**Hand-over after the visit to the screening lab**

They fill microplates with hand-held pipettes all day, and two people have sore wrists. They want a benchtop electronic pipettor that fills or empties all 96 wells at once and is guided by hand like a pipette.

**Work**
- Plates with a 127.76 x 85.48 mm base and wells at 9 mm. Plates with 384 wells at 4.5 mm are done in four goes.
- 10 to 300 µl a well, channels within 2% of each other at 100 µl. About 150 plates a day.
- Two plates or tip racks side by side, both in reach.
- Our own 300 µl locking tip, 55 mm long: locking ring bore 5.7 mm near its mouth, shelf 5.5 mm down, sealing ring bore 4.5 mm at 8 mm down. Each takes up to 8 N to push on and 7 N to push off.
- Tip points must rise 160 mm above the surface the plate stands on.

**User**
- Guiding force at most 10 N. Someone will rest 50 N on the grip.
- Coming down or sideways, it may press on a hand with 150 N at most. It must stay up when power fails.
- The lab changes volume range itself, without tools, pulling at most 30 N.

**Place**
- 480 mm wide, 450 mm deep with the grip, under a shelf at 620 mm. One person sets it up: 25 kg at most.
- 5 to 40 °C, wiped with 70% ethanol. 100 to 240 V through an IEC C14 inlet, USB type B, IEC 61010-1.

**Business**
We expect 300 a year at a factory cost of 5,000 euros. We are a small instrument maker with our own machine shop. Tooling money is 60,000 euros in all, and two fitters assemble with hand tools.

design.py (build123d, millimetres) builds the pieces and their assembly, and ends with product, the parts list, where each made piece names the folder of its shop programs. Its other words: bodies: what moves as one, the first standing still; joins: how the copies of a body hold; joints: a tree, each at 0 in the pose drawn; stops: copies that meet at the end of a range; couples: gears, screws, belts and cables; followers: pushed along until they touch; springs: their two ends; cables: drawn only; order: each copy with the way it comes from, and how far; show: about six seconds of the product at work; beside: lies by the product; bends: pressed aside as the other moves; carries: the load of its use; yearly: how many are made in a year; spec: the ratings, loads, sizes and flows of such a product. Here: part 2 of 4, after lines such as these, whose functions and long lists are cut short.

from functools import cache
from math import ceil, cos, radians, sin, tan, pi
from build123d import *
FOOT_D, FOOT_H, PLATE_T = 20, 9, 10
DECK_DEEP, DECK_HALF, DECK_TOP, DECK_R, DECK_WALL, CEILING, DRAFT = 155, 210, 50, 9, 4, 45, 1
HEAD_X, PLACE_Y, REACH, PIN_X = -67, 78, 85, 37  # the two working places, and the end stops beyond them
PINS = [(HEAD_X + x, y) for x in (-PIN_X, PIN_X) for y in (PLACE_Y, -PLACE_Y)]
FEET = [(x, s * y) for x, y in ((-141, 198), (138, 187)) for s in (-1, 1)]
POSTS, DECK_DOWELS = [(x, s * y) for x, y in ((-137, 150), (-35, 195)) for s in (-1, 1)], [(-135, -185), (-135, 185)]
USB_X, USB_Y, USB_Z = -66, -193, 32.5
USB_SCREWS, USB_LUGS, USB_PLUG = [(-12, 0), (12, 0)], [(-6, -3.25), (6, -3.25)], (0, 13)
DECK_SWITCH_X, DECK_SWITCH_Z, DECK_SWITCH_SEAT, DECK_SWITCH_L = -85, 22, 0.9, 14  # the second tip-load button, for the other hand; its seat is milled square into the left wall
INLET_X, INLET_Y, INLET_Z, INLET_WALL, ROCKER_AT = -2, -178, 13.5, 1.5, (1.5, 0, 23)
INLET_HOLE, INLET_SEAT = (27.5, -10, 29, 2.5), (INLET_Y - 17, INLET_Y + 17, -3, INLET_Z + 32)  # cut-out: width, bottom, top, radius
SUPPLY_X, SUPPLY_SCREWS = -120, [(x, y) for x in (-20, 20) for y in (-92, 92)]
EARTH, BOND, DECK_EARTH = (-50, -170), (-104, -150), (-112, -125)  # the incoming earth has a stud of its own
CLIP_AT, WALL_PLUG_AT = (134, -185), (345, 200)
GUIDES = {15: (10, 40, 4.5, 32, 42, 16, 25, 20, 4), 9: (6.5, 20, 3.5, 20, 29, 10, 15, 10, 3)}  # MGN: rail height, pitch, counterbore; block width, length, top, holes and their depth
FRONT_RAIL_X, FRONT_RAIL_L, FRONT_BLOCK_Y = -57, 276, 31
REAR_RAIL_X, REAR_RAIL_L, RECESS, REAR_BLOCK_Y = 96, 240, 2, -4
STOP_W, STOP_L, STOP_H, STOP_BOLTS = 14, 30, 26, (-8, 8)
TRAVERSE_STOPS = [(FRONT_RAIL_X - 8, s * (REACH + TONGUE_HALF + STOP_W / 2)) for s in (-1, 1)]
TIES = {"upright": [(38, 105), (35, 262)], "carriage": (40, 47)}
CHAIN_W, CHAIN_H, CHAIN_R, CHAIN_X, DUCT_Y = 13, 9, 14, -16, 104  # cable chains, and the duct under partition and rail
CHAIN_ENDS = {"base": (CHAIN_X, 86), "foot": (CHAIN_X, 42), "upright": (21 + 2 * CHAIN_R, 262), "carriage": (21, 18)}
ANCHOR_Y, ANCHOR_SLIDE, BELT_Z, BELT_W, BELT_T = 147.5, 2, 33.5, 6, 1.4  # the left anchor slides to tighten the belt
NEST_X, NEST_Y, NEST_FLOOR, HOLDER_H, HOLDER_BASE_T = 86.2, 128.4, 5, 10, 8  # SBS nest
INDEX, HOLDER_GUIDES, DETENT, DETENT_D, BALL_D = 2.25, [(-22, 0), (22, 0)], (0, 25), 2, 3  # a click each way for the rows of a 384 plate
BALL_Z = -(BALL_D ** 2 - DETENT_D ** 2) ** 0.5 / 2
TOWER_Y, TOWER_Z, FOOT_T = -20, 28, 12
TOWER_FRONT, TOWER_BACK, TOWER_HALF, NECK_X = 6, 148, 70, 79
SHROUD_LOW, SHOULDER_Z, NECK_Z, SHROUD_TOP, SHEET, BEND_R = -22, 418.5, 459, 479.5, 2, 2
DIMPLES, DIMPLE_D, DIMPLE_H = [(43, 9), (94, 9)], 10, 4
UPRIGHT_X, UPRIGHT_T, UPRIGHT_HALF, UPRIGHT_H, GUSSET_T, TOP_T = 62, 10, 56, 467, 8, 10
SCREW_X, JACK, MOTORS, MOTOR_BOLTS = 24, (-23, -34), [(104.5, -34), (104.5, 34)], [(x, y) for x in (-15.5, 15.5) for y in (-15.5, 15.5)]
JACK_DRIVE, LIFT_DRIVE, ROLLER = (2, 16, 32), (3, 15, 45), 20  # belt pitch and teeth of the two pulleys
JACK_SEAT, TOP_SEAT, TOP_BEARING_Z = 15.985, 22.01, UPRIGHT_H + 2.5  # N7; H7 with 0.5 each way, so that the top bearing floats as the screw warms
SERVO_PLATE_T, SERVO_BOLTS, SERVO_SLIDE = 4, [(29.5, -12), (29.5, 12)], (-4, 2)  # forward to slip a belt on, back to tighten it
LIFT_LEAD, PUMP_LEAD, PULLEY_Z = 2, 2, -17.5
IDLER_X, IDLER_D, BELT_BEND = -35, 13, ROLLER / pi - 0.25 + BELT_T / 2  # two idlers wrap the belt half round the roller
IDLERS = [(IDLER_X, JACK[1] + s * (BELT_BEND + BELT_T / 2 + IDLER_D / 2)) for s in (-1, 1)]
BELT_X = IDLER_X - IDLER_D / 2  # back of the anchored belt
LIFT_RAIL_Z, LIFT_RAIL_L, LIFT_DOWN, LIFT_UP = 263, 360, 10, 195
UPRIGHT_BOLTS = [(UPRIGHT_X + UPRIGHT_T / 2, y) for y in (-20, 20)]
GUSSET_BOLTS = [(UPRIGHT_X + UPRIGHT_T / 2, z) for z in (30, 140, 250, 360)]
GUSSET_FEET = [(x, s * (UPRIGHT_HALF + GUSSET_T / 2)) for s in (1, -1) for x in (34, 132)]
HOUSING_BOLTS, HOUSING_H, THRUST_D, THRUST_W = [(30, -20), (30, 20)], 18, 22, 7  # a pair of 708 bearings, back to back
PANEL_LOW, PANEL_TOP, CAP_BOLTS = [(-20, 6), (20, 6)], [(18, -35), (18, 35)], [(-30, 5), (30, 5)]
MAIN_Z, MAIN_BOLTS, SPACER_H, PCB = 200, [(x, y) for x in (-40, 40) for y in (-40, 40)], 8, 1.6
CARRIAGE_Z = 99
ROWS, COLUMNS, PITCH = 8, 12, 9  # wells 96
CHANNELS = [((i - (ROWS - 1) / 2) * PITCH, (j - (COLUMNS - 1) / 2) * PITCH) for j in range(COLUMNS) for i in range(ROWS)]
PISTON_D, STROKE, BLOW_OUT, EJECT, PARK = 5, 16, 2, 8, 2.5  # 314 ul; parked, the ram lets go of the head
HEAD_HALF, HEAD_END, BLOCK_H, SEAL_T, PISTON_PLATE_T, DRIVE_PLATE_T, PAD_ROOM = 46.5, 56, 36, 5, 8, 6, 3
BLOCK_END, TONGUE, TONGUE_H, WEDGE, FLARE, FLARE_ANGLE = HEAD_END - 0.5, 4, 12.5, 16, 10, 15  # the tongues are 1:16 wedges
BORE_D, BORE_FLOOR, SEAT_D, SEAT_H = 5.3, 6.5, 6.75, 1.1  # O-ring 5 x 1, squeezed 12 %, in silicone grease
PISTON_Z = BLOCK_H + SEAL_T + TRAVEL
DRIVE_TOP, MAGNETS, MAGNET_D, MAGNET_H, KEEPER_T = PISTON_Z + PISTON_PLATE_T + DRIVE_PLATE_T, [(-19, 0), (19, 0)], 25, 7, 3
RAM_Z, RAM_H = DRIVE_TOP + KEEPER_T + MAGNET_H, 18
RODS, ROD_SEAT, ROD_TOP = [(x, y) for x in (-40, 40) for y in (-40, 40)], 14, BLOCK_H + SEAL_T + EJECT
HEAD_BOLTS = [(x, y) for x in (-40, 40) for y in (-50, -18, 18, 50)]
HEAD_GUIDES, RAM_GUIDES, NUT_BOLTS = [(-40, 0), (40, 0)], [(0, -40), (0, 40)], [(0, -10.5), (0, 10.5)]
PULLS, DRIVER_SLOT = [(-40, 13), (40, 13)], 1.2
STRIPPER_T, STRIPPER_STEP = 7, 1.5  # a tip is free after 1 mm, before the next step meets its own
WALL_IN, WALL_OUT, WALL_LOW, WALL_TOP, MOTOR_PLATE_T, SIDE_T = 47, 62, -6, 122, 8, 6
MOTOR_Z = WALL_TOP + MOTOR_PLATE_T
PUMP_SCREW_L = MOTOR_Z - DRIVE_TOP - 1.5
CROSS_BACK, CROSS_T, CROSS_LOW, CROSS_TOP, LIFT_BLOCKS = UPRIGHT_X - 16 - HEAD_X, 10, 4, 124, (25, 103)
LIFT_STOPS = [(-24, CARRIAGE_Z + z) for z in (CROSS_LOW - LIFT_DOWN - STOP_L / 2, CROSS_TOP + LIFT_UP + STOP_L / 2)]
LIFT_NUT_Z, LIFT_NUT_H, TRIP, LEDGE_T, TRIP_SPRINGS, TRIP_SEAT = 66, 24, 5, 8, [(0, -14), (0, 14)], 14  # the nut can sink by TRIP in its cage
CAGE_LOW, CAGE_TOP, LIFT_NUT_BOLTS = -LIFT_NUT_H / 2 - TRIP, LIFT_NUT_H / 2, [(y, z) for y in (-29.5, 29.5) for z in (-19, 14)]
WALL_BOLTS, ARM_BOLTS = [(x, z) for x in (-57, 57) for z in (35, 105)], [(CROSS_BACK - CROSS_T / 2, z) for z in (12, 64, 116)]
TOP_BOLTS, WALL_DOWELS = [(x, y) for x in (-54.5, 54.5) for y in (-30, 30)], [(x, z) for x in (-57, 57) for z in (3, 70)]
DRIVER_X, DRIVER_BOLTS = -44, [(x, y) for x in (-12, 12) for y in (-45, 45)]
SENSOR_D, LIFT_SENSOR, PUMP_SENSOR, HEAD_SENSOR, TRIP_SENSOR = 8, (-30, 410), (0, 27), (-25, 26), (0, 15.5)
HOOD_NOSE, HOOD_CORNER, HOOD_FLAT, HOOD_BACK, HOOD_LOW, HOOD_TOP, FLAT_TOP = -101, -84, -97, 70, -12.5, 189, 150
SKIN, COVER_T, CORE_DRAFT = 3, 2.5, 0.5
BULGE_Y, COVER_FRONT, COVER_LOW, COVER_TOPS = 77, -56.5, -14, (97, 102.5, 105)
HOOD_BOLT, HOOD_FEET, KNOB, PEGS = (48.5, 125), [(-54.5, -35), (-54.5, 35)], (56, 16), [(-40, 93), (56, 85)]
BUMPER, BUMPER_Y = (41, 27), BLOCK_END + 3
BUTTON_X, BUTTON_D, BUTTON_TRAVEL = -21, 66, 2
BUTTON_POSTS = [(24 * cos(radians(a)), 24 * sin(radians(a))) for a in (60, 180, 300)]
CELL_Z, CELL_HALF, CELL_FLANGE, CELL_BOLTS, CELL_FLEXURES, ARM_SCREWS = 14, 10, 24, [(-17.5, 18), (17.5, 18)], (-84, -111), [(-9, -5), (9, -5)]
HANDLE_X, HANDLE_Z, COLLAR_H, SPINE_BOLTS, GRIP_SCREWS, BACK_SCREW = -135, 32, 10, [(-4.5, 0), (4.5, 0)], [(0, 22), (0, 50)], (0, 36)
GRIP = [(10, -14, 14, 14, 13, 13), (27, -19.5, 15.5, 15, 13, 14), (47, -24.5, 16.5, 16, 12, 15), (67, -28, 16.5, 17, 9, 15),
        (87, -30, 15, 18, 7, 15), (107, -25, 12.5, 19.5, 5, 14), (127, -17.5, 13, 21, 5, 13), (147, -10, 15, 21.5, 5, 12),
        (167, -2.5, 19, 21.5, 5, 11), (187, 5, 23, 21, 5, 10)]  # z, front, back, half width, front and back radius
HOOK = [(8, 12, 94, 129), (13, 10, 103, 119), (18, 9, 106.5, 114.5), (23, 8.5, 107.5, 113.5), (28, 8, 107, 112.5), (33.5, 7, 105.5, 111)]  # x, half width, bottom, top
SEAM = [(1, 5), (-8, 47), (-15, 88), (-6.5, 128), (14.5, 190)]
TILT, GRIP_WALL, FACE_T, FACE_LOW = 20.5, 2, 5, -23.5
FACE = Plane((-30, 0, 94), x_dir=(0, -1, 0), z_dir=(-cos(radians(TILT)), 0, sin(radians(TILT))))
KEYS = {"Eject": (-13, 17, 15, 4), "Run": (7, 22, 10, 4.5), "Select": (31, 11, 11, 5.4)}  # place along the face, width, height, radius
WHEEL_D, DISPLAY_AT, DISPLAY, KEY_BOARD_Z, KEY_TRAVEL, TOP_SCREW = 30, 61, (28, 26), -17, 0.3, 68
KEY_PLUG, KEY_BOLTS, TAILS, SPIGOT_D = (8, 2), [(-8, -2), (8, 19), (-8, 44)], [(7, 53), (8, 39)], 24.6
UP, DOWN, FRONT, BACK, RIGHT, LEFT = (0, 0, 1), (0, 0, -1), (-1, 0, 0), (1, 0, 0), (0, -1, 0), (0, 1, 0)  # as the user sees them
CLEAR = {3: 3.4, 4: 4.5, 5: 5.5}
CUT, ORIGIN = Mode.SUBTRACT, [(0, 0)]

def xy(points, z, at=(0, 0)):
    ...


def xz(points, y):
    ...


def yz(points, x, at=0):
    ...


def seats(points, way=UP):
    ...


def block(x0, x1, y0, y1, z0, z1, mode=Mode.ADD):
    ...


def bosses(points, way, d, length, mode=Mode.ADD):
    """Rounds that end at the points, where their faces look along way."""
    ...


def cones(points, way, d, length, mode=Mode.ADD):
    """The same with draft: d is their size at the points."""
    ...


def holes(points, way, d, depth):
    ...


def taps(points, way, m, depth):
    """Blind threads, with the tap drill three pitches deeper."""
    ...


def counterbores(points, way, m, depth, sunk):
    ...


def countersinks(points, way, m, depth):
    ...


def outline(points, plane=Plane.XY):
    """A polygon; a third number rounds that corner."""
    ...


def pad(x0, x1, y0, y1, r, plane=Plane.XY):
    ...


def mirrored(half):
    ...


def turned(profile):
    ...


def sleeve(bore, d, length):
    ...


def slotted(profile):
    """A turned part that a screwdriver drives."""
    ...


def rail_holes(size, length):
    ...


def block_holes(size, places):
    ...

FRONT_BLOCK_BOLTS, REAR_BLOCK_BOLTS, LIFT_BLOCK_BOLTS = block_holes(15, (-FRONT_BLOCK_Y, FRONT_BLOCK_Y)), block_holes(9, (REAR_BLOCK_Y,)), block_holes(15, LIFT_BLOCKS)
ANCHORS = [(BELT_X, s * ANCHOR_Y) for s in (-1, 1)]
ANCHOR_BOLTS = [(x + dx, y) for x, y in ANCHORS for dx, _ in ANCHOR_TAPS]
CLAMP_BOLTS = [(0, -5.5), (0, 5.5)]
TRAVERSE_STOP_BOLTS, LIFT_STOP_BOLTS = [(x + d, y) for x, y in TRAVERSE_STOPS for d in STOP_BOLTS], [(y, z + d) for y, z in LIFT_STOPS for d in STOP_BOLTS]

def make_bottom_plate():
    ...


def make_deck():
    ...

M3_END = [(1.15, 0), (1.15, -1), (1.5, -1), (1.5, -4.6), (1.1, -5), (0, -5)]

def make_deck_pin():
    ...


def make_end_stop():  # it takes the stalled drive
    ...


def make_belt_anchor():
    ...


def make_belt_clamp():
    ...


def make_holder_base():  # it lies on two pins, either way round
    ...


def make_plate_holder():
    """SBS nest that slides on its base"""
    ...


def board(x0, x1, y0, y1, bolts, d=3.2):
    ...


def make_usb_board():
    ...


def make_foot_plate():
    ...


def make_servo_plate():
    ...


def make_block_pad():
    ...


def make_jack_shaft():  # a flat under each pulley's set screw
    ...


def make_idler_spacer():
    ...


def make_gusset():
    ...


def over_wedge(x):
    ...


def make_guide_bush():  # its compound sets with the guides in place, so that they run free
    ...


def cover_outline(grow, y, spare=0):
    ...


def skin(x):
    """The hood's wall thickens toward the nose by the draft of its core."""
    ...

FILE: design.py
def make_side_cover():
    side, inner = HEAD_END + SIDE_T, BULGE_Y - COVER_T

    def rib(x0, x1, z0, z1, y):
        loft([pad(x0 - w, x1 + w, z0 - w, z1 + w, 0.5, Plane.XZ.offset(at)) for at, w in ((inner, 0.9), (y, 0.65))])
    with BuildPart() as p:
        extrude(cover_outline(0, -BULGE_Y), COVER_T, LEFT)
        chamfer(p.faces().sort_by(Axis.Y)[0].edges(), 0.6)
        cones(xz([KNOB], -side), LEFT, 13, inner - side)  # bosses, pointed pegs and ribs
        cones(xz([KNOB], -BULGE_Y), RIGHT, 8.4, BULGE_Y - side, CUT)
        cones(xz([BUMPER], -BUMPER_Y), LEFT, 8, inner - BUMPER_Y)
        with Locations(*seats(xz([BUMPER], -inner), LEFT)):
            Cone(1.85, 2, inner - BUMPER_Y, align=(Align.CENTER, Align.CENTER, Align.MIN), mode=CUT)
        with Locations(*seats(xz(PEGS, -side), LEFT)):
            add(turned([(0, side - inner), (1.95, side - inner), (1.75, 3.5), (0.6, 5.5), (0, 5.5)]))
        for x, z in PEGS:
            rib(x, x, z - 6, z + 3, side + 1)
        rib(-30, BUMPER[0] - 3.5, BUMPER[1], BUMPER[1], side + 1)
    return p.part


KNOB_PROFILE = [(0, 12), (8.7, 12), (9.5, 11.2), (9.5, 0.5), (9, 0), (4, 0), (4, -12.5), (1.9, -12.5), (1.9, -14.5), (2.5, -14.5), (2.5, -20.2), (1.9, -20.8), (0, -20.8)]


def make_knob():  # knurled, M5
    return turned(KNOB_PROFILE)


RING_D = 58
RING_TOP = -skin(BUTTON_X - RING_D / 2)


def make_button():  # it floats on its spring, so that it rocks when pressed at the rim; the switch's lamp shines through it
    r = BUTTON_D / 2
    with BuildPart() as p:
        with BuildSketch(Plane.XZ):
            with BuildLine():
                Polyline((0, 12.5), (0, 7), (9, 7), (9, 5), (9.8, 5), (9.8, 7), (r - 6, 7), (r - 2.5, 4), (r - 2.5, 0), (r, 0), (r, 5))
                Spline((r, 5), (r - 6, 10), (0, 12.5), tangents=((0, 1), (-1, 0)))
            make_face()
        revolve(axis=Axis.Z)
        low = RING_TOP - BUTTON_TRAVEL
        bosses(xy(BUTTON_POSTS, low), DOWN, 7, 8 - low)
        holes(xy(BUTTON_POSTS, low), DOWN, 2.3, 9)
    return p.part


def make_button_ring():  # it keeps the button in the hood
    with BuildPart() as p:
        add(sleeve(38, RING_D, 2))
        holes(xy(BUTTON_POSTS, 2), UP, 3.2, 2)
    return p.part


def make_cell_cover():
    reach, top, half = HOOD_FLAT - HANDLE_X, HANDLE_Z - 1, 18.5

    def solid(w):
        with BuildPart() as s:
            extrude(pad(w - half, reach + 30, w - half, half - w, half - w - 3, Plane.XY.offset(top - w)), 50, DOWN)
            extrude(outline([(-20, 8 + w), (-13, w + 1, 10), (reach + 30, w - 20), (reach + 30, -30), (-20, -30)], Plane.XZ), 20, both=True, mode=CUT)
            if not w:
                fillet(s.edges().group_by(Axis.Z)[-1], 2)
        return s.part
    with BuildPart() as p:
        add(solid(0))
        add(solid(2), mode=CUT)
        bosses(yz(ARM_SCREWS, reach), BACK, 8, 10)
        block(reach - 10, reach, -17, 17, -9.5, -6)
        block(reach, reach + 31, -20, 20, -30, top, CUT)
        holes(yz(ARM_SCREWS, reach), BACK, 2.3, 9)
        holes(xy(ORIGIN, top), UP, 25, 2)
        holes(xy(SPINE_BOLTS, 3), UP, 8, 15)
    return p.part


# ---- Handle
def make_spine():
    low = CELL_Z + CELL_HALF - HANDLE_Z
    with BuildPart() as p:
        extrude(outline([(-8.5, low), (8.5, low), (8.5, COLLAR_H), (4, COLLAR_H + 4, 6), (4, 57), (-4, 57), (-4, COLLAR_H + 4, 6), (-8.5, COLLAR_H)], Plane.XZ), 5, both=True)
        taps(xy(SPINE_BOLTS, low), DOWN, 4, 11)
        holes(yz(GRIP_SCREWS, 4), BACK, 3.2, 8)
        holes(yz([BACK_SCREW], 4), BACK, 3, 8)
    return p.part


def make_collar():
    with BuildPart() as p:
        add(turned([(0, 0), (13.5, 0, 1), (14, COLLAR_H - 0.3), (0, COLLAR_H - 0.3)]))
        holes(xy(ORIGIN, COLLAR_H), UP, SPIGOT_D + 0.7, 4.3)  # it holds the shells' ends together
        block(-8.8, 8.8, -5.2, 5.2, 0, COLLAR_H, CUT)
        holes([(0, 8.5, COLLAR_H)], UP, 4.5, COLLAR_H)
    return p.part


@cache
def grip(w):
    """The handle's body, w inside its skin."""
    with BuildPart() as p:
        loft([outline(mirrored([(x0 + w, y - w, r0 - w), (x1 - w, y - w, r1 - w)]), Plane.XY.offset(z - w / 2 * (z == COLLAR_H))) for z, x0, x1, y, r0, r1 in GRIP])
        with BuildSketch(Plane.XZ):
            with BuildLine():
                ThreePointArc((-6, 167 - w), (11, 176 - w), (29, 166 - w))
                Polyline((29, 166 - w), (29, 190), (-6, 190), (-6, 167 - w))
            make_face()
        extrude(amount=25, both=True, mode=CUT)
        if not w:
            fillet(p.faces().sort_by(Axis.Z)[-1].edges(), 2.5)
    return p.part


def before_face(behind, gap=0):
    """All that lies in front of the black face's seat."""
    a, b = (FACE.from_local_coords((0, u, -FACE_T - behind)) for u in (0, 110))
    x = FACE_LOW + behind
    with BuildPart() as p:
        extrude(outline([(x, 0), (x, a.Z + (x - a.X) / tan(radians(TILT))), (b.X, b.Z), (-50, b.Z), (-50, 0)], Plane.XZ), 30, both=True)
        extrude(outline([(-30, 200), (-30, 95), (-13 - gap, 52 - gap, 13), (13 + gap, 52 - gap, 13), (30, 95), (30, 200)], Plane.YZ), 60, both=True, mode=Mode.INTERSECT)
    return p.part


def before_seam(gap):
    with BuildPart() as p:
        with BuildSketch(Plane.XZ):
            with BuildLine():
                line = [(x + gap, z) for x, z in SEAM]
                Spline(line)
                Polyline(line[-1], (-50, line[-1][1]), (-50, line[0][1]), line[0])
            make_face()
        extrude(amount=30, both=True)
    return p.part


@cache
def grip_room():
    with BuildPart() as p:
        add(grip(GRIP_WALL))
        add(before_face(GRIP_WALL, GRIP_WALL), mode=CUT)
    return p.part


def on_face(points, n):
    return [tuple(FACE.from_local_coords((x, y, n))) for x, y in points]


OUT, IN = tuple(FACE.z_dir), tuple(-FACE.z_dir)


def key_windows():
    for u, w, h, r in KEYS.values():
        extrude(pad(-w / 2 - 0.5, w / 2 + 0.5, u - h / 2 - 0.5, u + h / 2 + 0.5, r, FACE.offset(-15)), 20, OUT, mode=CUT)


def spigot():
    with Locations((0, 0, COLLAR_H - 4)):
        add(sleeve(SPIGOT_D - 3.2, SPIGOT_D, 7))


def make_front_shell():
    with BuildPart() as room:
        add(grip_room())
        block(-30, -4.3, -1.25, 1.25, 14, 54, CUT)  # webs that carry the hand to the bosses
        for _, z in GRIP_SCREWS:
            block(-30, -4.3, -20, 20, z - 1, z + 1, CUT)
    with BuildPart() as p:
        add(grip(0))
        add(room.part, mode=CUT)
        spigot()
        add(before_seam(0), mode=Mode.INTERSECT)
        for point, length in zip(yz(GRIP_SCREWS, -4), (12, 18.5)):  # bosses
            bosses([point], BACK, 7.5, length)
        holes(yz(GRIP_SCREWS, -4), BACK, 2.3, 10)
        bosses(on_face(KEY_BOLTS + [(0, TOP_SCREW)], KEY_BOARD_Z), IN, 5.5, -KEY_BOARD_Z - FACE_T - 1)
        holes(on_face(KEY_BOLTS, KEY_BOARD_Z), IN, 1.8, 6)
        holes(on_face([(0, TOP_SCREW)], KEY_BOARD_Z), IN, 1.8, 8)
        add(before_face(0, 0.3), mode=CUT)
        holes(on_face(TAILS, 0), OUT, 4, 9)
        key_windows()
    return p.part


def make_back_shell():
    with BuildPart() as room:
        add(grip_room())
        extrude(pad(-12, 12, TOP_SCREW - 8.5, TOP_SCREW + 8.5, 3, FACE.offset(KEY_BOARD_Z)), 15, IN, mode=CUT)
        bosses(yz([BACK_SCREW], 4), FRONT, 10, 16, CUT)  # a boss that is screwed to the spine
    with BuildPart() as p:
        loft([pad(-y, y, z0, z1, 0.45 * min(2 * y, z1 - z0), Plane.YZ.offset(x)) for x, y, z0, z1 in HOOK])
        add(grip(0))
        add(room.part, mode=CUT)
        spigot()
        add(before_seam(0.2), mode=CUT)
        extrude(pad(-10, 10, TOP_SCREW - 6.5, TOP_SCREW + 6.5, 2, FACE.offset(KEY_BOARD_Z - 2)), 15, IN, mode=CUT)
        holes(on_face([(0, TOP_SCREW)], KEY_BOARD_Z), OUT, 2.5, 3)
        counterbores(yz([BACK_SCREW], 20), BACK, 3, 16, 13)
    return p.part


def make_face_plate():
    with BuildPart() as p:
        add(grip(0))
        add(before_face(0), mode=Mode.INTERSECT)
        w, h = DISPLAY
        extrude(pad(-w / 2 - 0.3, w / 2 + 0.3, DISPLAY_AT - h / 2 - 0.3, DISPLAY_AT + h / 2 + 0.3, 1, FACE.offset(-3)), 6, OUT, mode=CUT)
        holes(on_face([(0, KEYS["Select"][0])], 3), OUT, WHEEL_D + 0.6, 4.5)
        holes(on_face(TAILS, 0), OUT, 4, 9)
        key_windows()
    return p.part


def key(name, side):
    """A cap that is glued on its switch's stem; side is its profile along the face."""
    _, w, h, r = KEYS[name]
    with BuildPart() as p:
        extrude(pad(-w / 2, w / 2, -h / 2, h / 2, r), 16, UP)
        with BuildSketch(Plane.YZ):
            with BuildLine():
                Spline(side)
                Polyline(side[-1], (side[-1][0], 20), (side[0][0], 20), side[0])
            make_face()
        extrude(amount=w, both=True, mode=CUT)
        holes(xy(ORIGIN, 0), DOWN, 3.7, 2.5)
    return p.part


def make_eject_key():
    return key("Eject", [(-8, 5), (-3, 9), (1, 13), (4.5, 12), (8, 9.5)])


def make_run_key():
    return key("Run", [(-6, 13.5), (0, 12), (6, 12)])


def make_select_key():
    return key("Select", [(-6, 11.5), (0, 12.5), (6, 11.5)])


def make_key_board():
    return board(-12, 12, -18, 58, KEY_BOLTS, 2.2)


# ---- Head
def make_cylinder_block():
    with BuildPart() as p:
        wide = HEAD_HALF + TONGUE
        extrude(outline([(-HEAD_HALF, 0), (HEAD_HALF, 0), (wide, TONGUE), (wide, BLOCK_H), (-wide, BLOCK_H), (-wide, TONGUE)], Plane.XZ), BLOCK_END, both=True)
        for s in (-1, 1):
            extrude(over_wedge(s * HEAD_HALF), TONGUE, (s, 0, 0), mode=CUT)
            extrude(outline([(s * wide, BLOCK_END - FLARE), (s * wide, BLOCK_END), (s * (wide - 6), BLOCK_END)]), BLOCK_H, UP, mode=CUT)  # lead-in
        for d, depth in ((SEAT_D, SEAT_H), (BORE_D, BLOCK_H - BORE_FLOOR), (4, BLOCK_H)):
            holes(xy(CHANNELS, BLOCK_H), UP, d, depth)
        holes(xy(RODS, BLOCK_H), UP, 7.5, BLOCK_H - ROD_SEAT)
        holes(xy(RODS, BLOCK_H), UP, 4.5, BLOCK_H)
        taps(xy(HEAD_BOLTS, BLOCK_H), UP, 3, 8)
        taps(xy(HEAD_GUIDES, BLOCK_H), UP, 5, 11)
        taps(xz(PULLS, -BLOCK_END), RIGHT, 4, 7.5)
    return p.part


def head_plate(t):
    with BuildPart() as p:
        extrude(pad(0.5 - HEAD_HALF, HEAD_HALF - 0.5, -BLOCK_END, BLOCK_END, 3), t)
    return p.part


def make_seal_plate():  # it traps the O-rings
    with BuildPart() as p:
        add(head_plate(SEAL_T))
        for points, d in ((CHANNELS, BORE_D), (RODS, 7.5), (HEAD_GUIDES, 6.2)):
            holes(xy(points, SEAL_T), UP, d, SEAL_T)
        countersinks(xy(HEAD_BOLTS, SEAL_T), UP, 3, SEAL_T)
    return p.part


def piston_field(margin):
    x, y = (v + margin for v in CHANNELS[-1])
    return pad(-x, x, -y, y, margin)


def make_piston_plate():  # the pistons' heads float sideways on the floor of its pocket
    t = PISTON_PLATE_T
    with BuildPart() as p:
        add(head_plate(t))
        extrude(Pos(0, 0, t) * piston_field(4.1), PAD_ROOM, DOWN, mode=CUT)
        for points, d in ((CHANNELS, BORE_D), (HEAD_GUIDES, 6.2), (HEAD_BOLTS, 3)):
            holes(xy(points, t), UP, d, t)
    return p.part


PAD_T = 1.5


def make_piston_pad():  # firm foam, squeezed by a third: it holds each piston's head down harder than its seal drags
    with BuildPart() as p:
        extrude(piston_field(3.8), PAD_T, UP)
    return p.part


def make_drive_plate():
    t = DRIVE_PLATE_T
    with BuildPart() as p:
        add(head_plate(t))
        holes(xy(HEAD_GUIDES, t), UP, 6.1, t)
        holes(xy(MAGNETS, t), UP, 4, t)
        countersinks(xy(HEAD_BOLTS, t), UP, 3, t)
    return p.part


def make_stripper():  # three steps push the tips off a third at a time
    with BuildPart() as p:
        add(head_plate(STRIPPER_T))
        block(-HEAD_HALF, HEAD_HALF, -4 * PITCH, 4 * PITCH, 0, STRIPPER_STEP, CUT)
        block(-HEAD_HALF, HEAD_HALF, -2 * PITCH, 2 * PITCH, 0, 2 * STRIPPER_STEP, CUT)
        holes(xy(CHANNELS, STRIPPER_T), UP, 6.3, STRIPPER_T)
        holes(xy(RODS, STRIPPER_T), UP, 3, STRIPPER_T)
    return p.part


PISTON_L = PISTON_Z + PISTON_PLATE_T - PAD_ROOM - (BLOCK_H - 3)
PISTON = [(0, 2), (3.5, 2), (3.5, 0), (PISTON_D / 2, 0), (PISTON_D / 2, 1 - PISTON_L), (PISTON_D / 2 - 0.4, -PISTON_L), (0, -PISTON_L)]
FITTING = [(0.9, -18), (2, -18), (2.3, -16), (2.3, -13), (2.7, -13), (2.7, -11), (3, -8.8), (3, -8.6), (2.7, -8), (2.7, -6.5), (3, -6), (3, 0),
           (1.65, 0), (1.65, 1), (2, 1), (2, 4.6), (1.6, 5), (0.9, 5)]
LOBE_FLAT, LOBE_TOP = 2.6, -7.5
PUSH_ROD = [(0, ROD_TOP), (3.5, ROD_TOP), (3.5, ROD_TOP - EJECT), (2.2, ROD_TOP - EJECT), (2.2, 0), *M3_END]
STUD = [(0, 9), (5, 9), (5.5, 8.5), (5.5, 5), (3.25, 5), (3.25, 0), (1.55, 0), (1.55, -1.2), (2, -1.2), (2, -5.4), (1.5, -5.9), (0, -5.9)]


def make_piston():
    return turned(PISTON)


def make_tip_fitting():
    """For the maker's own 300 ul tip, whose shelf stops on the shoulder at -13. Its mouth then lies at -7.5, its 5.7 locking ring behind the
    three lobes, and its 4.5 sealing ring on the nose at -15.5. M4 x 0.5 with sealant."""
    with BuildPart() as p:
        add(turned(FITTING))
        with BuildSketch(Plane.XY.offset(LOBE_TOP)), PolarLocations(LOBE_FLAT + 1, 3):
            Rectangle(2, 6)
        extrude(amount=-6, mode=CUT)
    return p.part


def make_push_rod():
    return slotted(PUSH_ROD)


def make_pull_stud():  # the fingers pull the head out by two of them
    return slotted(STUD)


SPRINGS = {"Stripper spring": (0.6, 6.8, ROD_TOP - EJECT - ROD_SEAT, 36, 12), "Button spring": (1, 22, 9, 18, 2.5), "Trip spring": (0.8, 8, TRIP_SEAT + TRIP, 26, 7)}  # wire, outside, fitted, free, coils


def spring(name):
    wire, d, fitted = SPRINGS[name][:3]
    return sleeve(d - 2 * wire, d, fitted)


def make_stripper_spring():
    return spring("Stripper spring")


def make_button_spring():
    return spring("Button spring")


def make_trip_spring():
    return spring("Trip spring")


# ---- Bought parts
@cache
def screw(name):
    kind, size = name.split()
    d, length = (float(v) for v in size.lstrip("M").split("x"))
    r, shank = d / 2, [(0, -length), (d / 2, -length)]
    cap, dome = {3: 2.75, 4: 3.5, 5: 4.25}.get(d), 0.95 * d
    profile, top = {"ISO4762": (shank + [(r, 0), (cap, 0), (cap, d), (0, d)], d),
                    "ISO7380": (shank + [(r, 0), (dome, 0), (dome, 0.1 * d), (0.75 * d, 0.38 * d), (0.4 * d, 0.55 * d), (0, 0.55 * d)], 0.55 * d),
                    "ISO10642": (shank + [(r, -0.62 * d), (1.12 * d, 0), (0, 0)], 0),
                    "TAPPING": (shank + [(r, 0), (dome, 0), (dome, 0.48 * d), (0.62 * d, 0.83 * d), (0, 0.83 * d)], 0.83 * d),
                    "ISO4026": (shank + [(r, 0), (0, 0)], 0)}[kind]
    with BuildPart() as p:
        add(turned(profile))
        with BuildSketch(Plane.XY.offset(top)):
            RegularPolygon((0.4 if kind == "ISO4762" else 0.28) * d, 6, major_radius=False)
        extrude(amount=-0.4 * d, mode=CUT)
    return p.part


def make_shoulder_screw(length):  # ISO 7379
    return turned([(0, -9.5), (2.5, -9.5), (2.5, 0), (2.98, 0), (2.98, length), (5, length), (5, length + 4.5), (0, length + 4.5)])


def hexagon(af, length, bore, depth, stud=0):
    with BuildPart() as p:
        with BuildSketch():
            RegularPolygon(af / 2, 6, major_radius=False)
        extrude(amount=length)
        holes(xy(ORIGIN, length), UP, bore, depth)
        if stud:
            bosses(xy(ORIGIN, 0), UP, bore, stud)
    return p.part


def rail_section(size, play):
    w, h = size / 2 + play, GUIDES[size][0] + play
    half = [(w, 0), (w, h - 3.5), (w - 1, h - 2.5), (w, h - 1.5), (w, h)]
    return outline(half + [(-x, z) for x, z in half[::-1]], Plane.XZ)


def make_rail(size, length):
    high, _, sunk = GUIDES[size][:3]
    with BuildPart() as p:
        extrude(rail_section(size, 0), length / 2, both=True)
        counterbores(xy(rail_holes(size, length), high), UP, 3, high, sunk)
    return p.part


def make_rail_block(size):
    w, length, top = GUIDES[size][3:6]
    with BuildPart() as p:
        block(-w / 2, w / 2, -length / 2, length / 2, size / 4, top)
        extrude(rail_section(size, 0.03), length, both=True, mode=CUT)
        holes(xy(block_holes(size, (0,)), top), UP, 3, GUIDES[size][8])
    return p.part


def make_motor(length):  # NEMA 17
    with BuildPart() as p:
        block(-21, 21, -21, 21, 0, length)
        chamfer(p.edges().filter_by(Axis.Z), 3)
        bosses(xy(ORIGIN, 0), UP, 22, 2)
        holes(xy(ORIGIN, -2), DOWN, 5.05, 22)
        holes(xy(MOTOR_BOLTS, 0), DOWN, 3, 5)
    return p.part


def flatted(profile, flat, top):
    with BuildPart() as p:
        add(turned(profile))
        block(flat, flat + 2, -5, 5, profile[0][1], top, CUT)
    return p.part


def rim(pitch, teeth):
    return pitch * (teeth / pi - 0.25) / 2


def make_pulley(pitch, teeth, bore):
    """The belt's middle lies at z = 0 and the hub, with its set screw, above. Pulleys and belts are drawn without their teeth"""
    r, hub = rim(pitch, teeth), max(6.5, bore / 2 + 4)
    with BuildPart() as p:
        add(turned([(bore / 2, -4.5), (bore / 2 + 1.5, -4.5), (bore / 2 + 1.5, -4), (r + 1.5, -4), (r + 1.5, -3.3), (r, -3.3), (r, 3.3), (r + 1.5, 3.3), (r + 1.5, 4), (hub, 4), (hub, 9), (bore / 2, 9)]))
        holes([(hub, 0, 6.5)], BACK, 3, hub)
    return p.part


def make_belt(drive, large, small):
    with BuildPart() as p:
        for grow, mode in ((BELT_T, Mode.ADD), (0, CUT)):
            a, b = Vector(large), Vector(small)
            rb, ra = (rim(drive[0], teeth) + grow for teeth in drive[1:])
            along = (b - a).normalized()
            lean = (ra - rb) / (b - a).length
            n, m = (along * lean + along.rotate(Axis.Z, s) * (1 - lean ** 2) ** 0.5 for s in (90, -90))
            with BuildSketch():
                with BuildLine():
                    ThreePointArc(a + n * ra, a - along * ra, a + m * ra)
                    Line(a + m * ra, b + m * rb)
                    ThreePointArc(b + m * rb, b + along * rb, b + n * rb)
                    Line(b + n * rb, a + n * ra)
                make_face()
            extrude(amount=BELT_W / 2, both=True, mode=mode)
    return p.part


def make_long_belt():
    with BuildPart() as p:
        block(BELT_X - BELT_T, BELT_X, -ANCHOR_Y - 6, ANCHOR_Y + 6, -BELT_W / 2, BELT_W / 2)
    return p.part


def make_belt_loop():
    """The same belt, where it turns in at one idler, wraps half the roller and turns out at the other. This loop travels with the tower,
    so it is drawn apart, and the straight run is drawn on past it"""
    with BuildPart() as p:
        with BuildSketch():
            with BuildLine():
                for s, idler in zip((-1, 1), IDLERS):
                    CenterArc(idler, (IDLER_D + BELT_T) / 2, -90 * s, -55 * s)
                    Line((IDLER_X, JACK[1] + s * BELT_BEND), (JACK[0], JACK[1] + s * BELT_BEND))
                CenterArc(JACK, BELT_BEND, -90, 180)
            trace(line_width=BELT_T)
        extrude(amount=BELT_W / 2, both=True)
    return p.part


def make_chain_end(w, h):
    """The bracket at an end of a cable chain, which leaves along y."""
    with BuildPart() as p:
        block(-w / 2, w / 2, -4, 12, 0, 2)
        block(-w / 2, w / 2, 4, 12, 0, h + 1.5)
        block(1.2 - w / 2, w / 2 - 1.2, 4, 12, 2.7, h + 0.3, CUT)
        holes(xy(ORIGIN, 2), UP, CLEAR[3], 2)
    return p.part


def make_pump_nut():
    with BuildPart() as p:
        add(turned([(4, 0), (13.5, 0), (13.5, 4), (7, 4), (7, 16), (4, 16)]))
        holes(xy(NUT_BOLTS, 4), UP, CLEAR[3], 4)
    return p.part


def make_keeper():
    with BuildPart() as p:
        add(rod(MAGNET_D, 0, KEEPER_T))
        countersinks(xy(ORIGIN, KEEPER_T), UP, 4, KEEPER_T)
    return p.part


def make_supply():
    with BuildPart() as p:
        block(-27.5, 27.5, -97, 97, 0, 2)
        block(-27.5, 27.5, -86, 86, 2, 26)
        holes(xy(SUPPLY_SCREWS, 2), UP, CLEAR[3], 2)
    return p.part


def make_inlet():  # IEC C14 with a barb on each side; its fuse drawer and switch lie above the socket, clear of the tower
    w, low, high, r = INLET_HOLE
    with BuildPart() as p:
        extrude(pad(-w / 2 - 1.4, w / 2 + 1.4, low - 1.2, high + 1.2, 1, Plane.YZ), 3.5, BACK)
        extrude(pad(0.1 - w / 2, w / 2 - 0.1, low + 0.1, high - 0.1, r, Plane.YZ), 21, FRONT)
        for s in (-1, 1):
            extrude(outline([(-INLET_WALL - 0.1, s * (w / 2 - 0.5)), (-INLET_WALL - 0.1, s * (w / 2 + 0.5)), (-8, s * (w / 2 - 0.5))], Plane.XY.offset((low + high) / 2)), 4, both=True)
        extrude(pad(-12, 12, -8, 8, 2, Plane.YZ.offset(3.5)), 17, FRONT, mode=CUT)
        extrude(pad(-12, 12, 10, 17, 1, Plane.YZ.offset(3.5)), 0.6, BACK)
        with Locations(ROCKER_AT):
            block(-4, 2, -7.5, 7.5, -4.1, 4.1, CUT)
    return p.part


def make_rocker():
    with BuildPart() as p:
        extrude(outline([(-1, -6.5), (2.2, -6.5), (2.8, 0), (4.8, 6), (-1, 6.5)]), 4, both=True)
    return p.part


def make_tie_mount():
    with BuildPart() as p:
        block(-7, 7, -4.5, 4.5, 0, 5)
        block(-3.5, 3.5, -4.5, 4.5, 2, 5, CUT)
        holes(xy(ORIGIN, 2), UP, CLEAR[3], 2)
    return p.part


def make_cord_socket():  # IEC C13
    with BuildPart() as p:
        extrude(pad(-12.02, 12.02, -8.02, 8.02, 2, Plane.YZ.offset(-13.5)), 21, BACK)
        extrude(pad(-13, 13, -9, 8.5, 2.5, Plane.YZ.offset(7.5)), 18, BACK)
        bosses([(42, 0, 0)], BACK, 9, 17)
        for x in (31, 35, 39, 43):
            bosses([(x, 0, 0)], BACK, 14, 2.6)
    return p.part


def make_wall_plug():  # NEMA 5-15
    with BuildPart() as p:
        loft([pad(-6, 6, 4, 16, 4, Plane.XZ), pad(-12, 12, 0, 21, 5, Plane.XZ.offset(-18)), pad(-12, 12, 0, 21, 5, Plane.XZ.offset(-34))], ruled=True)
        for x in (-6.35, 6.35):
            block(x - 0.75, x + 0.75, 34, 50, 3, 9.4)
        bosses([(0, 53, 17)], LEFT, 4.8, 19)
    return p.part


def make_cord_clip():
    with BuildPart() as p:
        extrude(outline([(-8, 0), (8, 0), (8, 9), (6.8, 9), (6.8, 1.5), (-4, 1.5), (-4, 9, 2), (2, 9), (2, 10.2), (-5.2, 10.2, 3), (-5.2, 1.5), (-8, 1.5)], Plane.YZ), 7, both=True)
    return p.part


def make_usb_socket():  # USB type B
    with BuildPart() as p:
        block(-6, 6, -13.5, 2.5, 0, 10.8)
        block(-4.3, 4.3, -13.5, -5, 1.5, 9.3, CUT)
        block(-2.8, 2.8, -13, -5, 3.8, 7)
    return p.part


def make_key_switch():
    with BuildPart() as p:
        block(-3, 3, -3, 3, 0, 3.5)
        holes(xy(ORIGIN, 3.5), UP, 3.55, 2 + KEY_TRAVEL)
    return p.part


def make_display():
    with BuildPart() as p:
        extrude(pad(-DISPLAY[0] / 2, DISPLAY[0] / 2, -DISPLAY[1] / 2, DISPLAY[1] / 2, 1), 2.8)
    return p.part


def make_microplate():  # SBS plate, wells 96
    with BuildPart() as p:
        extrude(pad(-42.74, 42.74, -63.88, 63.88, 3), 2.41)
        extrude(pad(-41, 41, -62, 62, 2), 14.35)
        holes(xy(CHANNELS, 14.35), UP, 6.8, 11)
    return p.part


def rod(d, z0, z1):
    return turned([(0, z0), (d / 2, z0), (d / 2, z1), (0, z1)])


BASE = Pos(0, 0, FOOT_H + PLATE_T)
TOWER = BASE * Pos(0, TOWER_Y, TOWER_Z)
HEAD = TOWER * Pos(HEAD_X, 0, CARRIAGE_Z)
HANDLE = HEAD * Pos(HANDLE_X, 0, HANDLE_Z)

PANEL = HANDLE * FACE.location
UPRIGHT_FACE = TOWER * Location(Plane((UPRIGHT_X, 0, 0), x_dir=RIGHT, z_dir=FRONT))
MAIN = TOWER * Location(Plane((UPRIGHT_X + UPRIGHT_T + SPACER_H, 0, MAIN_Z), x_dir=LEFT, z_dir=BACK))
DRIVER = HEAD * Pos(DRIVER_X, 0, MOTOR_Z + SPACER_H)
BUTTON = HEAD * Pos(BUTTON_X, 0, HOOD_TOP)
NUT = HEAD * Pos(SCREW_X - HEAD_X, 0, LIFT_NUT_Z)
INLET = BASE * Pos(INLET_X, INLET_Y, INLET_Z)
DECK_SWITCH = BASE * Location(Plane((DECK_SWITCH_X, DECK_HALF - DECK_SWITCH_SEAT, DECK_SWITCH_Z), z_dir=LEFT))
HOLDERS = [BASE * Pos(HEAD_X, PLACE_Y, DECK_TOP + HOLDER_BASE_T), Pos(HEAD_X, 300, HOLDER_BASE_T)]
SERVOS = [TOWER * Pos(*m, SERVO_PLATE_T) for m in MOTORS]
FLIP = Rot(180, 0, 0)
SIDE_Y, GUSSET_Y = HEAD_END + SIDE_T, UPRIGHT_HALF + GUSSET_T


def places(frame, points, way=UP):
    return [frame * s for s in seats(points, way)]


def both_sides(frame, points, y):
    return places(frame, xz(points, y), LEFT) + places(frame, xz(points, -y), RIGHT)


PULLEYS = {  # name: place, pitch, teeth, bore
    "Motor pulley": (TOWER * Pos(*MOTORS[0], PULLEY_Z), *JACK_DRIVE[:2], 5), "Lift pulley": (TOWER * Pos(*MOTORS[1], PULLEY_Z), *LIFT_DRIVE[:2], 5),
    "Jack pulley": (TOWER * Pos(*JACK, PULLEY_Z) * FLIP, *JACK_DRIVE[::2], 5), "Belt roller": (TOWER * Pos(*JACK, BELT_Z - TOWER_Z), 2, ROLLER, 5),
    "Screw pulley": (TOWER * Pos(SCREW_X, 0, PULLEY_Z) * FLIP, *LIFT_DRIVE[::2], 6)}
TIE_MOUNTS = [*places(TOWER, yz(TIES["upright"], UPRIGHT_X + UPRIGHT_T), BACK), HEAD * Pos(*TIES["carriage"], MOTOR_Z)]
DECK_CHAIN = [BASE * Pos(*CHAIN_ENDS["base"], 0), TOWER * Pos(*CHAIN_ENDS["foot"], 0)]
LIFT_CHAIN = [TOWER * Location(Plane((UPRIGHT_X, *CHAIN_ENDS["upright"]), x_dir=LEFT, z_dir=FRONT)), HEAD * Location(Plane((CROSS_BACK, *CHAIN_ENDS["carriage"]), x_dir=RIGHT, z_dir=BACK))]
SHORT_SENSORS = [NUT * Pos(*TRIP_SENSOR, CAGE_TOP + 0.5), *places(HEAD, xz([HEAD_SENSOR], HEAD_END + 0.2), LEFT)]
EARTHS = [BASE * Pos(*EARTH, 0), BASE * Pos(*BOND, 0), BASE * Pos(*DECK_EARTH, USB_Z) * FLIP]
SCREWS = {  # name: standard part, places. Those of the drives and guides, the lock nut, rods and studs go in with locking compound
    "Front rail screw": ("ISO4762 M3x12", places(BASE, xy(rail_holes(15, FRONT_RAIL_L), 5.5, (FRONT_RAIL_X, 0)))),
    "Rear rail screw": ("ISO4762 M3x8", places(BASE, xy(rail_holes(9, REAR_RAIL_L), 3 - RECESS, (REAR_RAIL_X, 0)))),
    "Supply screw": ("ISO4762 M3x8", places(BASE, xy(SUPPLY_SCREWS, 2, (SUPPLY_X, 0)))),
    "Earth screw": ("ISO4762 M4x8", [at * Pos(0, 0, 0.8) for at in EARTHS]),
    "Tie screw": ("ISO7380 M3x8", [at * Pos(0, 0, 2) for at in TIE_MOUNTS]),
    "Chain screw": ("ISO7380 M3x8", [at * Pos(0, 0, 2) for at in DECK_CHAIN + LIFT_CHAIN]),
    "Traverse stop screw": ("ISO4762 M5x30", places(BASE, xy(TRAVERSE_STOP_BOLTS, STOP_H - 5))),
    "Anchor screw": ("ISO4762 M4x20", places(BASE, xy(ANCHOR_BOLTS, -PLATE_T), DOWN)),
    "Clamp screw": ("ISO7380 M3x8", places(BASE, [(BELT_X - BELT_T - 1.8, y, BELT_Z + z) for _, y in ANCHORS for _, z in CLAMP_BOLTS], FRONT)),
    "Deck screw": ("ISO4762 M4x20", places(BASE, xy(POSTS, -PLATE_T), DOWN)),
    "USB screw": ("ISO7380 M3x6", places(BASE, xy(USB_SCREWS, USB_Z - PCB, (USB_X, USB_Y)), DOWN)),
    "Front block screw": ("ISO4762 M3x12", places(TOWER, xy(FRONT_BLOCK_BOLTS, -3.5, (FRONT_RAIL_X, 0)))),
    "Rear block screw": ("ISO4762 M3x20", places(TOWER, xy(REAR_BLOCK_BOLTS, -2.5, (REAR_RAIL_X, 0)))),
    "Servo screw": ("ISO10642 M3x8", [q for at in SERVOS for q in places(at, xy(MOTOR_BOLTS, -SERVO_PLATE_T), DOWN)]),
    "Servo plate screw": ("ISO4762 M4x12", [q for at in SERVOS for q in places(at, xy(SERVO_BOLTS, 0))]),
    "Idler screw": ("ISO4762 M4x16", places(TOWER, xy(IDLERS, 8))),
    "Housing screw": ("ISO4762 M4x25", places(TOWER, xy(HOUSING_BOLTS, HOUSING_H))),
    "Upright screw": ("ISO4762 M5x20", places(TOWER, xy(UPRIGHT_BOLTS, 5.5 - FOOT_T), DOWN)),
    "Gusset screw": ("ISO7380 M5x16", both_sides(TOWER, GUSSET_BOLTS, GUSSET_Y)),
    "Gusset foot screw": ("ISO4762 M4x20", places(TOWER, xy(GUSSET_FEET, -FOOT_T), DOWN)),
    "Lift rail screw": ("ISO4762 M3x12", places(TOWER, yz(rail_holes(15, LIFT_RAIL_L), UPRIGHT_X - 5.5, LIFT_RAIL_Z), FRONT)),
    "Lift stop screw": ("ISO4762 M5x30", places(TOWER, yz(LIFT_STOP_BOLTS, UPRIGHT_X - STOP_H + 5), FRONT)),
    "Top plate screw": ("ISO4762 M5x16", places(TOWER, xy(UPRIGHT_BOLTS, UPRIGHT_H + TOP_T - 5.5))),
    "Panel foot screw": ("ISO7380 M3x8", places(TOWER, yz(PANEL_LOW, TOWER_FRONT), FRONT)),
    "Panel top screw": ("ISO7380 M3x8", places(TOWER, xy(PANEL_TOP, UPRIGHT_H + TOP_T + SHEET))),
    "Main board screw": ("ISO7380 M3x6", places(MAIN, xy(MAIN_BOLTS, PCB))),
    "Shroud screw": ("ISO7380 M4x8", both_sides(TOWER, DIMPLES, TOWER_HALF - DIMPLE_H)),
    "Cap screw": ("ISO7380 M4x12", places(TOWER, yz(CAP_BOLTS, NECK_X, UPRIGHT_H), BACK)),
    "Set screw": ("ISO4026 M3x4", [at * Pos(bore / 2 + 3.5, 0, 6.5) * Rot(0, 90, 0) for at, _, _, bore in PULLEYS.values()]),
    "Lift block screw": ("ISO4762 M3x10", places(HEAD, yz(LIFT_BLOCK_BOLTS, CROSS_BACK - CROSS_T + 3.5), FRONT)),
    "Lift nut screw": ("ISO4762 M4x16", places(HEAD, yz(LIFT_NUT_BOLTS, CROSS_BACK - 4.5, LIFT_NUT_Z), BACK)),
    "Wall screw": ("ISO7380 M5x16", both_sides(HEAD, WALL_BOLTS, SIDE_Y)),
    "Arm screw": ("ISO10642 M5x16", both_sides(HEAD, ARM_BOLTS, SIDE_Y)),
    "Motor plate screw": ("ISO4762 M4x16", places(HEAD, xy(TOP_BOLTS, MOTOR_Z))),
    "Stepper screw": ("ISO4762 M3x12", places(HEAD, xy(MOTOR_BOLTS, WALL_TOP), DOWN)),
    "Driver board screw": ("ISO7380 M3x6", places(DRIVER, xy(DRIVER_BOLTS, PCB))),
    "Pump nut screw": ("ISO4762 M3x10", places(HEAD, xy(NUT_BOLTS, RAM_Z + RAM_H + 4))),
    "Cell screw": ("ISO4762 M5x20", places(HEAD, yz(CELL_BOLTS, -WALL_OUT - 8), FRONT)),
    "Hood screw": ("ISO10642 M4x12", both_sides(HEAD, [HOOD_BOLT], TOWER_HALF)),
    "Hood foot screw": ("ISO4762 M3x8", places(HEAD, xy(HOOD_FEET, HOOD_LOW + 3), DOWN)),
    "Cell cover screw": ("TAPPING 2.9x9.5", places(HEAD, yz(ARM_SCREWS, HOOD_FLAT + SKIN), BACK)),
    "Button screw": ("TAPPING 2.9x9.5", places(BUTTON, xy(BUTTON_POSTS, RING_TOP - 2), DOWN)),
    "Spine screw": ("ISO4762 M4x25", places(HEAD, xy(SPINE_BOLTS, CELL_Z - CELL_HALF + 4.5, (HANDLE_X, 0)), DOWN)),
    "Grip screw": ("TAPPING 2.9x16", places(HANDLE, yz(GRIP_SCREWS, 4), BACK)),
    "Grip back screw": ("ISO4762 M3x10", places(HANDLE, yz([BACK_SCREW], 7), BACK)),
    "Grip top screw": ("TAPPING 2.2x9.5", places(PANEL, [(0, TOP_SCREW, KEY_BOARD_Z - 2)], DOWN)),
    "Key board screw": ("TAPPING 2.2x6.5", places(PANEL, xy(KEY_BOLTS, KEY_BOARD_Z - PCB), DOWN)),
    "Seal plate screw": ("ISO10642 M3x12", places(HEAD, xy(HEAD_BOLTS, BLOCK_H + SEAL_T))),
    "Drive plate screw": ("ISO10642 M3x12", places(HEAD, xy(HEAD_BOLTS, DRIVE_TOP))),
    "Keeper screw": ("ISO10642 M4x8", places(HEAD, xy(MAGNETS, DRIVE_TOP + KEEPER_T))),
}


def screws(name):
    part, at = SCREWS[name]
    return [place * screw(part) for place in at]


def fitted_pulley(name):
    at, *sizes = PULLEYS[name]
    return at * make_pulley(*sizes)


if __name__ == "__main__":
    end_stop, gusset, anchor, clamp, pin, bush = make_end_stop(), make_gusset(), make_belt_anchor(), make_belt_clamp(), make_deck_pin(), make_guide_bush()
    piston, fitting, push_rod, stud, stripper_spring = make_piston(), make_tip_fitting(), make_push_rod(), make_pull_stud(), make_stripper_spring()
    rail_block, servo, spacer, key_switch, seal = make_rail_block(15), make_motor(80), hexagon(5.5, SPACER_H, 3, 6, 6), make_key_switch(), Torus(3, 0.5)
    foot = turned([(0, -FOOT_H), (FOOT_D / 2 - 1, -FOOT_H, 1.5), (FOOT_D / 2, 0), (2, 0), (2, 8), (0, 8)])
    servo_shaft = flatted([(0, -26), (2.5, -26), (2.5, 20), (0, 20)], 2, -9)
    lift_screw = flatted([(0, -26.5), (3, -26.5), (3, -7), (4, -7), (4, 2 * THRUST_W), (6, 2 * THRUST_W), (6, TOP_BEARING_Z), (4.002, TOP_BEARING_Z), (4.002, TOP_BEARING_Z + 6.8), (0, TOP_BEARING_Z + 6.8)], 2.5, -19)
    pump_screw = turned([(0, -PUMP_SCREW_L), (4, -PUMP_SCREW_L), (4, -2.5), (2.5, -2.5), (2.5, 20), (0, 20)])
    magnet = turned([(0, -MAGNET_H), (MAGNET_D / 2, -MAGNET_H), (MAGNET_D / 2, 0), (2.5, 0), (2.5, 8), (0, 8)])
    holder_base, holder, plunger = make_holder_base(), make_plate_holder(), turned([(0, -5), (2, -5), (2, 0), (1.55, 0), (1.55, -4), (0, -4)])
    holder_screw = turned([(0, -7), (3.5, -7), (3.5, -4), (1.99, -4), (1.99, 0), (1.5, 0), (1.5, 4), (0, 4)])
    peg_bush = turned([(1.7, 1), (4, 1), (4, 0), (3.1, 0), (3.1, -SIDE_T), (1.7, -SIDE_T)])
    bumper = turned([(0, -5), (2.1, -5), (2.1, 0), (4, 0), (4, 1), (1.5, 4), (0, 4)])
    flanged_ring = turned([(4.45, -4), (8, -4), (8, 0), (9, 0), (9, 1), (4.45, 1)])
    push_switch = turned([(0, -11), (5.9, -11), (5.9, -7), (6.4, -3.9), (5.9, -3.9), (5.9, 0), (9.5, 0), (9.5, 1.5), (2.55, 1.5), (2.55, -8), (0, -8)])
    jack_bearings = [TOWER * Pos(*JACK, 0), TOWER * Pos(*JACK, -FOOT_T) * FLIP]
    grommet, tie_mount = turned([(8, 1.5), (12, 1.5), (12, 0), (10.1, 0), (10.1, -UPRIGHT_T), (8, -UPRIGHT_T)]), make_tie_mount()
    sensor, gauge, stem = rod(SENSOR_D, 0, 40), Box(18, 8, 0.3), rod(3.5, 1.5, 8)
    assembly = Compound(children=[
        BASE * make_bottom_plate(),  # Bottom plate-1
        *[at * foot for at in places(BASE, xy(FEET, -PLATE_T))],  # Foot
        BASE * make_deck(),  # Deck-1
        *[at * pin for at in places(BASE, xy(PINS, DECK_TOP))],  # Deck pin
        *[at * rod(4, 0, 12) for at in places(BASE, xy(DECK_DOWELS, -6)) + both_sides(HEAD, WALL_DOWELS, HEAD_END - 7)],  # Dowel
        BASE * Pos(FRONT_RAIL_X, 0, 0) * make_rail(15, FRONT_RAIL_L),  # Front rail-1
        BASE * Pos(REAR_RAIL_X, 0, -RECESS) * make_rail(9, REAR_RAIL_L),  # Rear rail-1
        *[at * end_stop for at in [BASE * Pos(*q, 0) * Rot(0, 0, 90) for q in TRAVERSE_STOPS] + [UPRIGHT_FACE * Pos(-y, z, 0) for y, z in LIFT_STOPS]],  # End stop
        *[BASE * Pos(x, y, 0) * anchor for x, y in ANCHORS],  # Belt anchor
        *[BASE * Location(Plane((BELT_X - BELT_T + 0.2, y, BELT_Z), x_dir=LEFT, z_dir=FRONT)) * clamp for _, y in ANCHORS],  # Belt clamp
        BASE * Pos(0, 0, BELT_Z) * make_long_belt(),  # Traverse belt-1
        TOWER * Pos(0, 0, BELT_Z - TOWER_Z) * make_belt_loop(),  # Belt loop-1
        BASE * Pos(SUPPLY_X, 0, 0) * make_supply(),  # Power supply-1
        *[at * sleeve(4.3, 9, 0.8) for at in EARTHS],  # Earth terminal
        *[at * tie_mount for at in TIE_MOUNTS],  # Tie mount
        *[at * make_chain_end(CHAIN_W, CHAIN_H) for at in DECK_CHAIN],  # Deck chain
        *[at * make_chain_end(CHAIN_H, CHAIN_W) for at in LIFT_CHAIN],  # Lift chain
        INLET * make_inlet(),  # Mains inlet-1
        INLET * Pos(*ROCKER_AT) * make_rocker(),  # Rocker-1
        DECK_SWITCH * turned([(0, -DECK_SWITCH_L), (7.9, -DECK_SWITCH_L), (7.9, -7), (8.4, -3.9), (7.9, -3.9), (7.9, 0), (12.5, 0), (12.5, 6), (10, 6), (10, 1.5), (5.55, 1.5), (5.55, -9), (0, -9)]),  # Deck switch-1
        DECK_SWITCH * rod(11, -6, 4.5),  # Deck plunger-1
        INLET * make_cord_socket(),  # Cord socket-1
        Pos(*WALL_PLUG_AT, 0) * make_wall_plug(),  # Wall plug-1
        BASE * Pos(*CLIP_AT, 0) * make_cord_clip(),  # Cord clip-1
        BASE * Pos(USB_X, USB_Y, USB_Z - PCB) * make_usb_board(),  # USB board-1
        BASE * Pos(USB_X, USB_Y, USB_Z) * make_usb_socket(),  # USB socket-1
        *[at * Pos(0, 0, -HOLDER_BASE_T) * holder_base for at in HOLDERS],  # Holder base
        *[at * holder for at in HOLDERS],  # Plate holder
        *[at * Pos(*q, 0) * holder_screw for at in HOLDERS for q in HOLDER_GUIDES],  # Holder screw
        *[at * Pos(*DETENT, 0) * plunger for at in HOLDERS],  # Ball plunger
        *[at * Pos(*DETENT, BALL_Z) * Sphere(BALL_D / 2) for at in HOLDERS],  # Plunger ball
        HOLDERS[0] * Pos(0, 0, NEST_FLOOR) * make_microplate(),  # Microplate-1
        *[BASE * Pos(FRONT_RAIL_X, TOWER_Y + s * FRONT_BLOCK_Y, 0) * rail_block for s in (-1, 1)],  # Front block
        BASE * Pos(REAR_RAIL_X, TOWER_Y + REAR_BLOCK_Y, -RECESS) * make_rail_block(9),  # Rear block-1
        TOWER * Pos(REAR_RAIL_X, 0, -FOOT_T - 8) * make_block_pad(),  # Block pad-1
        TOWER * make_foot_plate(),  # Foot plate-1
        *[at * Pos(0, 0, -SERVO_PLATE_T) * make_servo_plate() for at in SERVOS],  # Servo plate
        *[at * servo for at in SERVOS],  # Servo
        *[at * servo_shaft for at in SERVOS],  # Servo shaft
        fitted_pulley("Motor pulley"),  # Motor pulley-1
        fitted_pulley("Lift pulley"),  # Lift pulley-1
        fitted_pulley("Jack pulley"),  # Jack pulley-1
        fitted_pulley("Belt roller"),  # Belt roller-1
        fitted_pulley("Screw pulley"),  # Screw pulley-1
        TOWER * Pos(0, 0, PULLEY_Z) * make_belt(JACK_DRIVE, JACK, MOTORS[0]),  # Jack belt-1
        TOWER * Pos(0, 0, PULLEY_Z) * make_belt(LIFT_DRIVE, (SCREW_X, 0), MOTORS[1]),  # Lift belt-1
        TOWER * Pos(*JACK, PULLEY_Z - 9) * make_jack_shaft(),  # Jack shaft-1
        *[at * flanged_ring for at in jack_bearings],  # Jack bearing
        *[at * Pos(0, 0, -4) * sleeve(5, 8.5, 5) for at in jack_bearings],  # Jack bearing inner
        *[at * make_idler_spacer() for at in places(TOWER, xy(IDLERS, 0))],  # Idler spacer
        *[at * sleeve(7.3, IDLER_D, 5) for at in places(TOWER, xy(IDLERS, 3))],  # Idler
        *[at * sleeve(4, 6.9, 5) for at in places(TOWER, xy(IDLERS, 3))],  # Idler inner
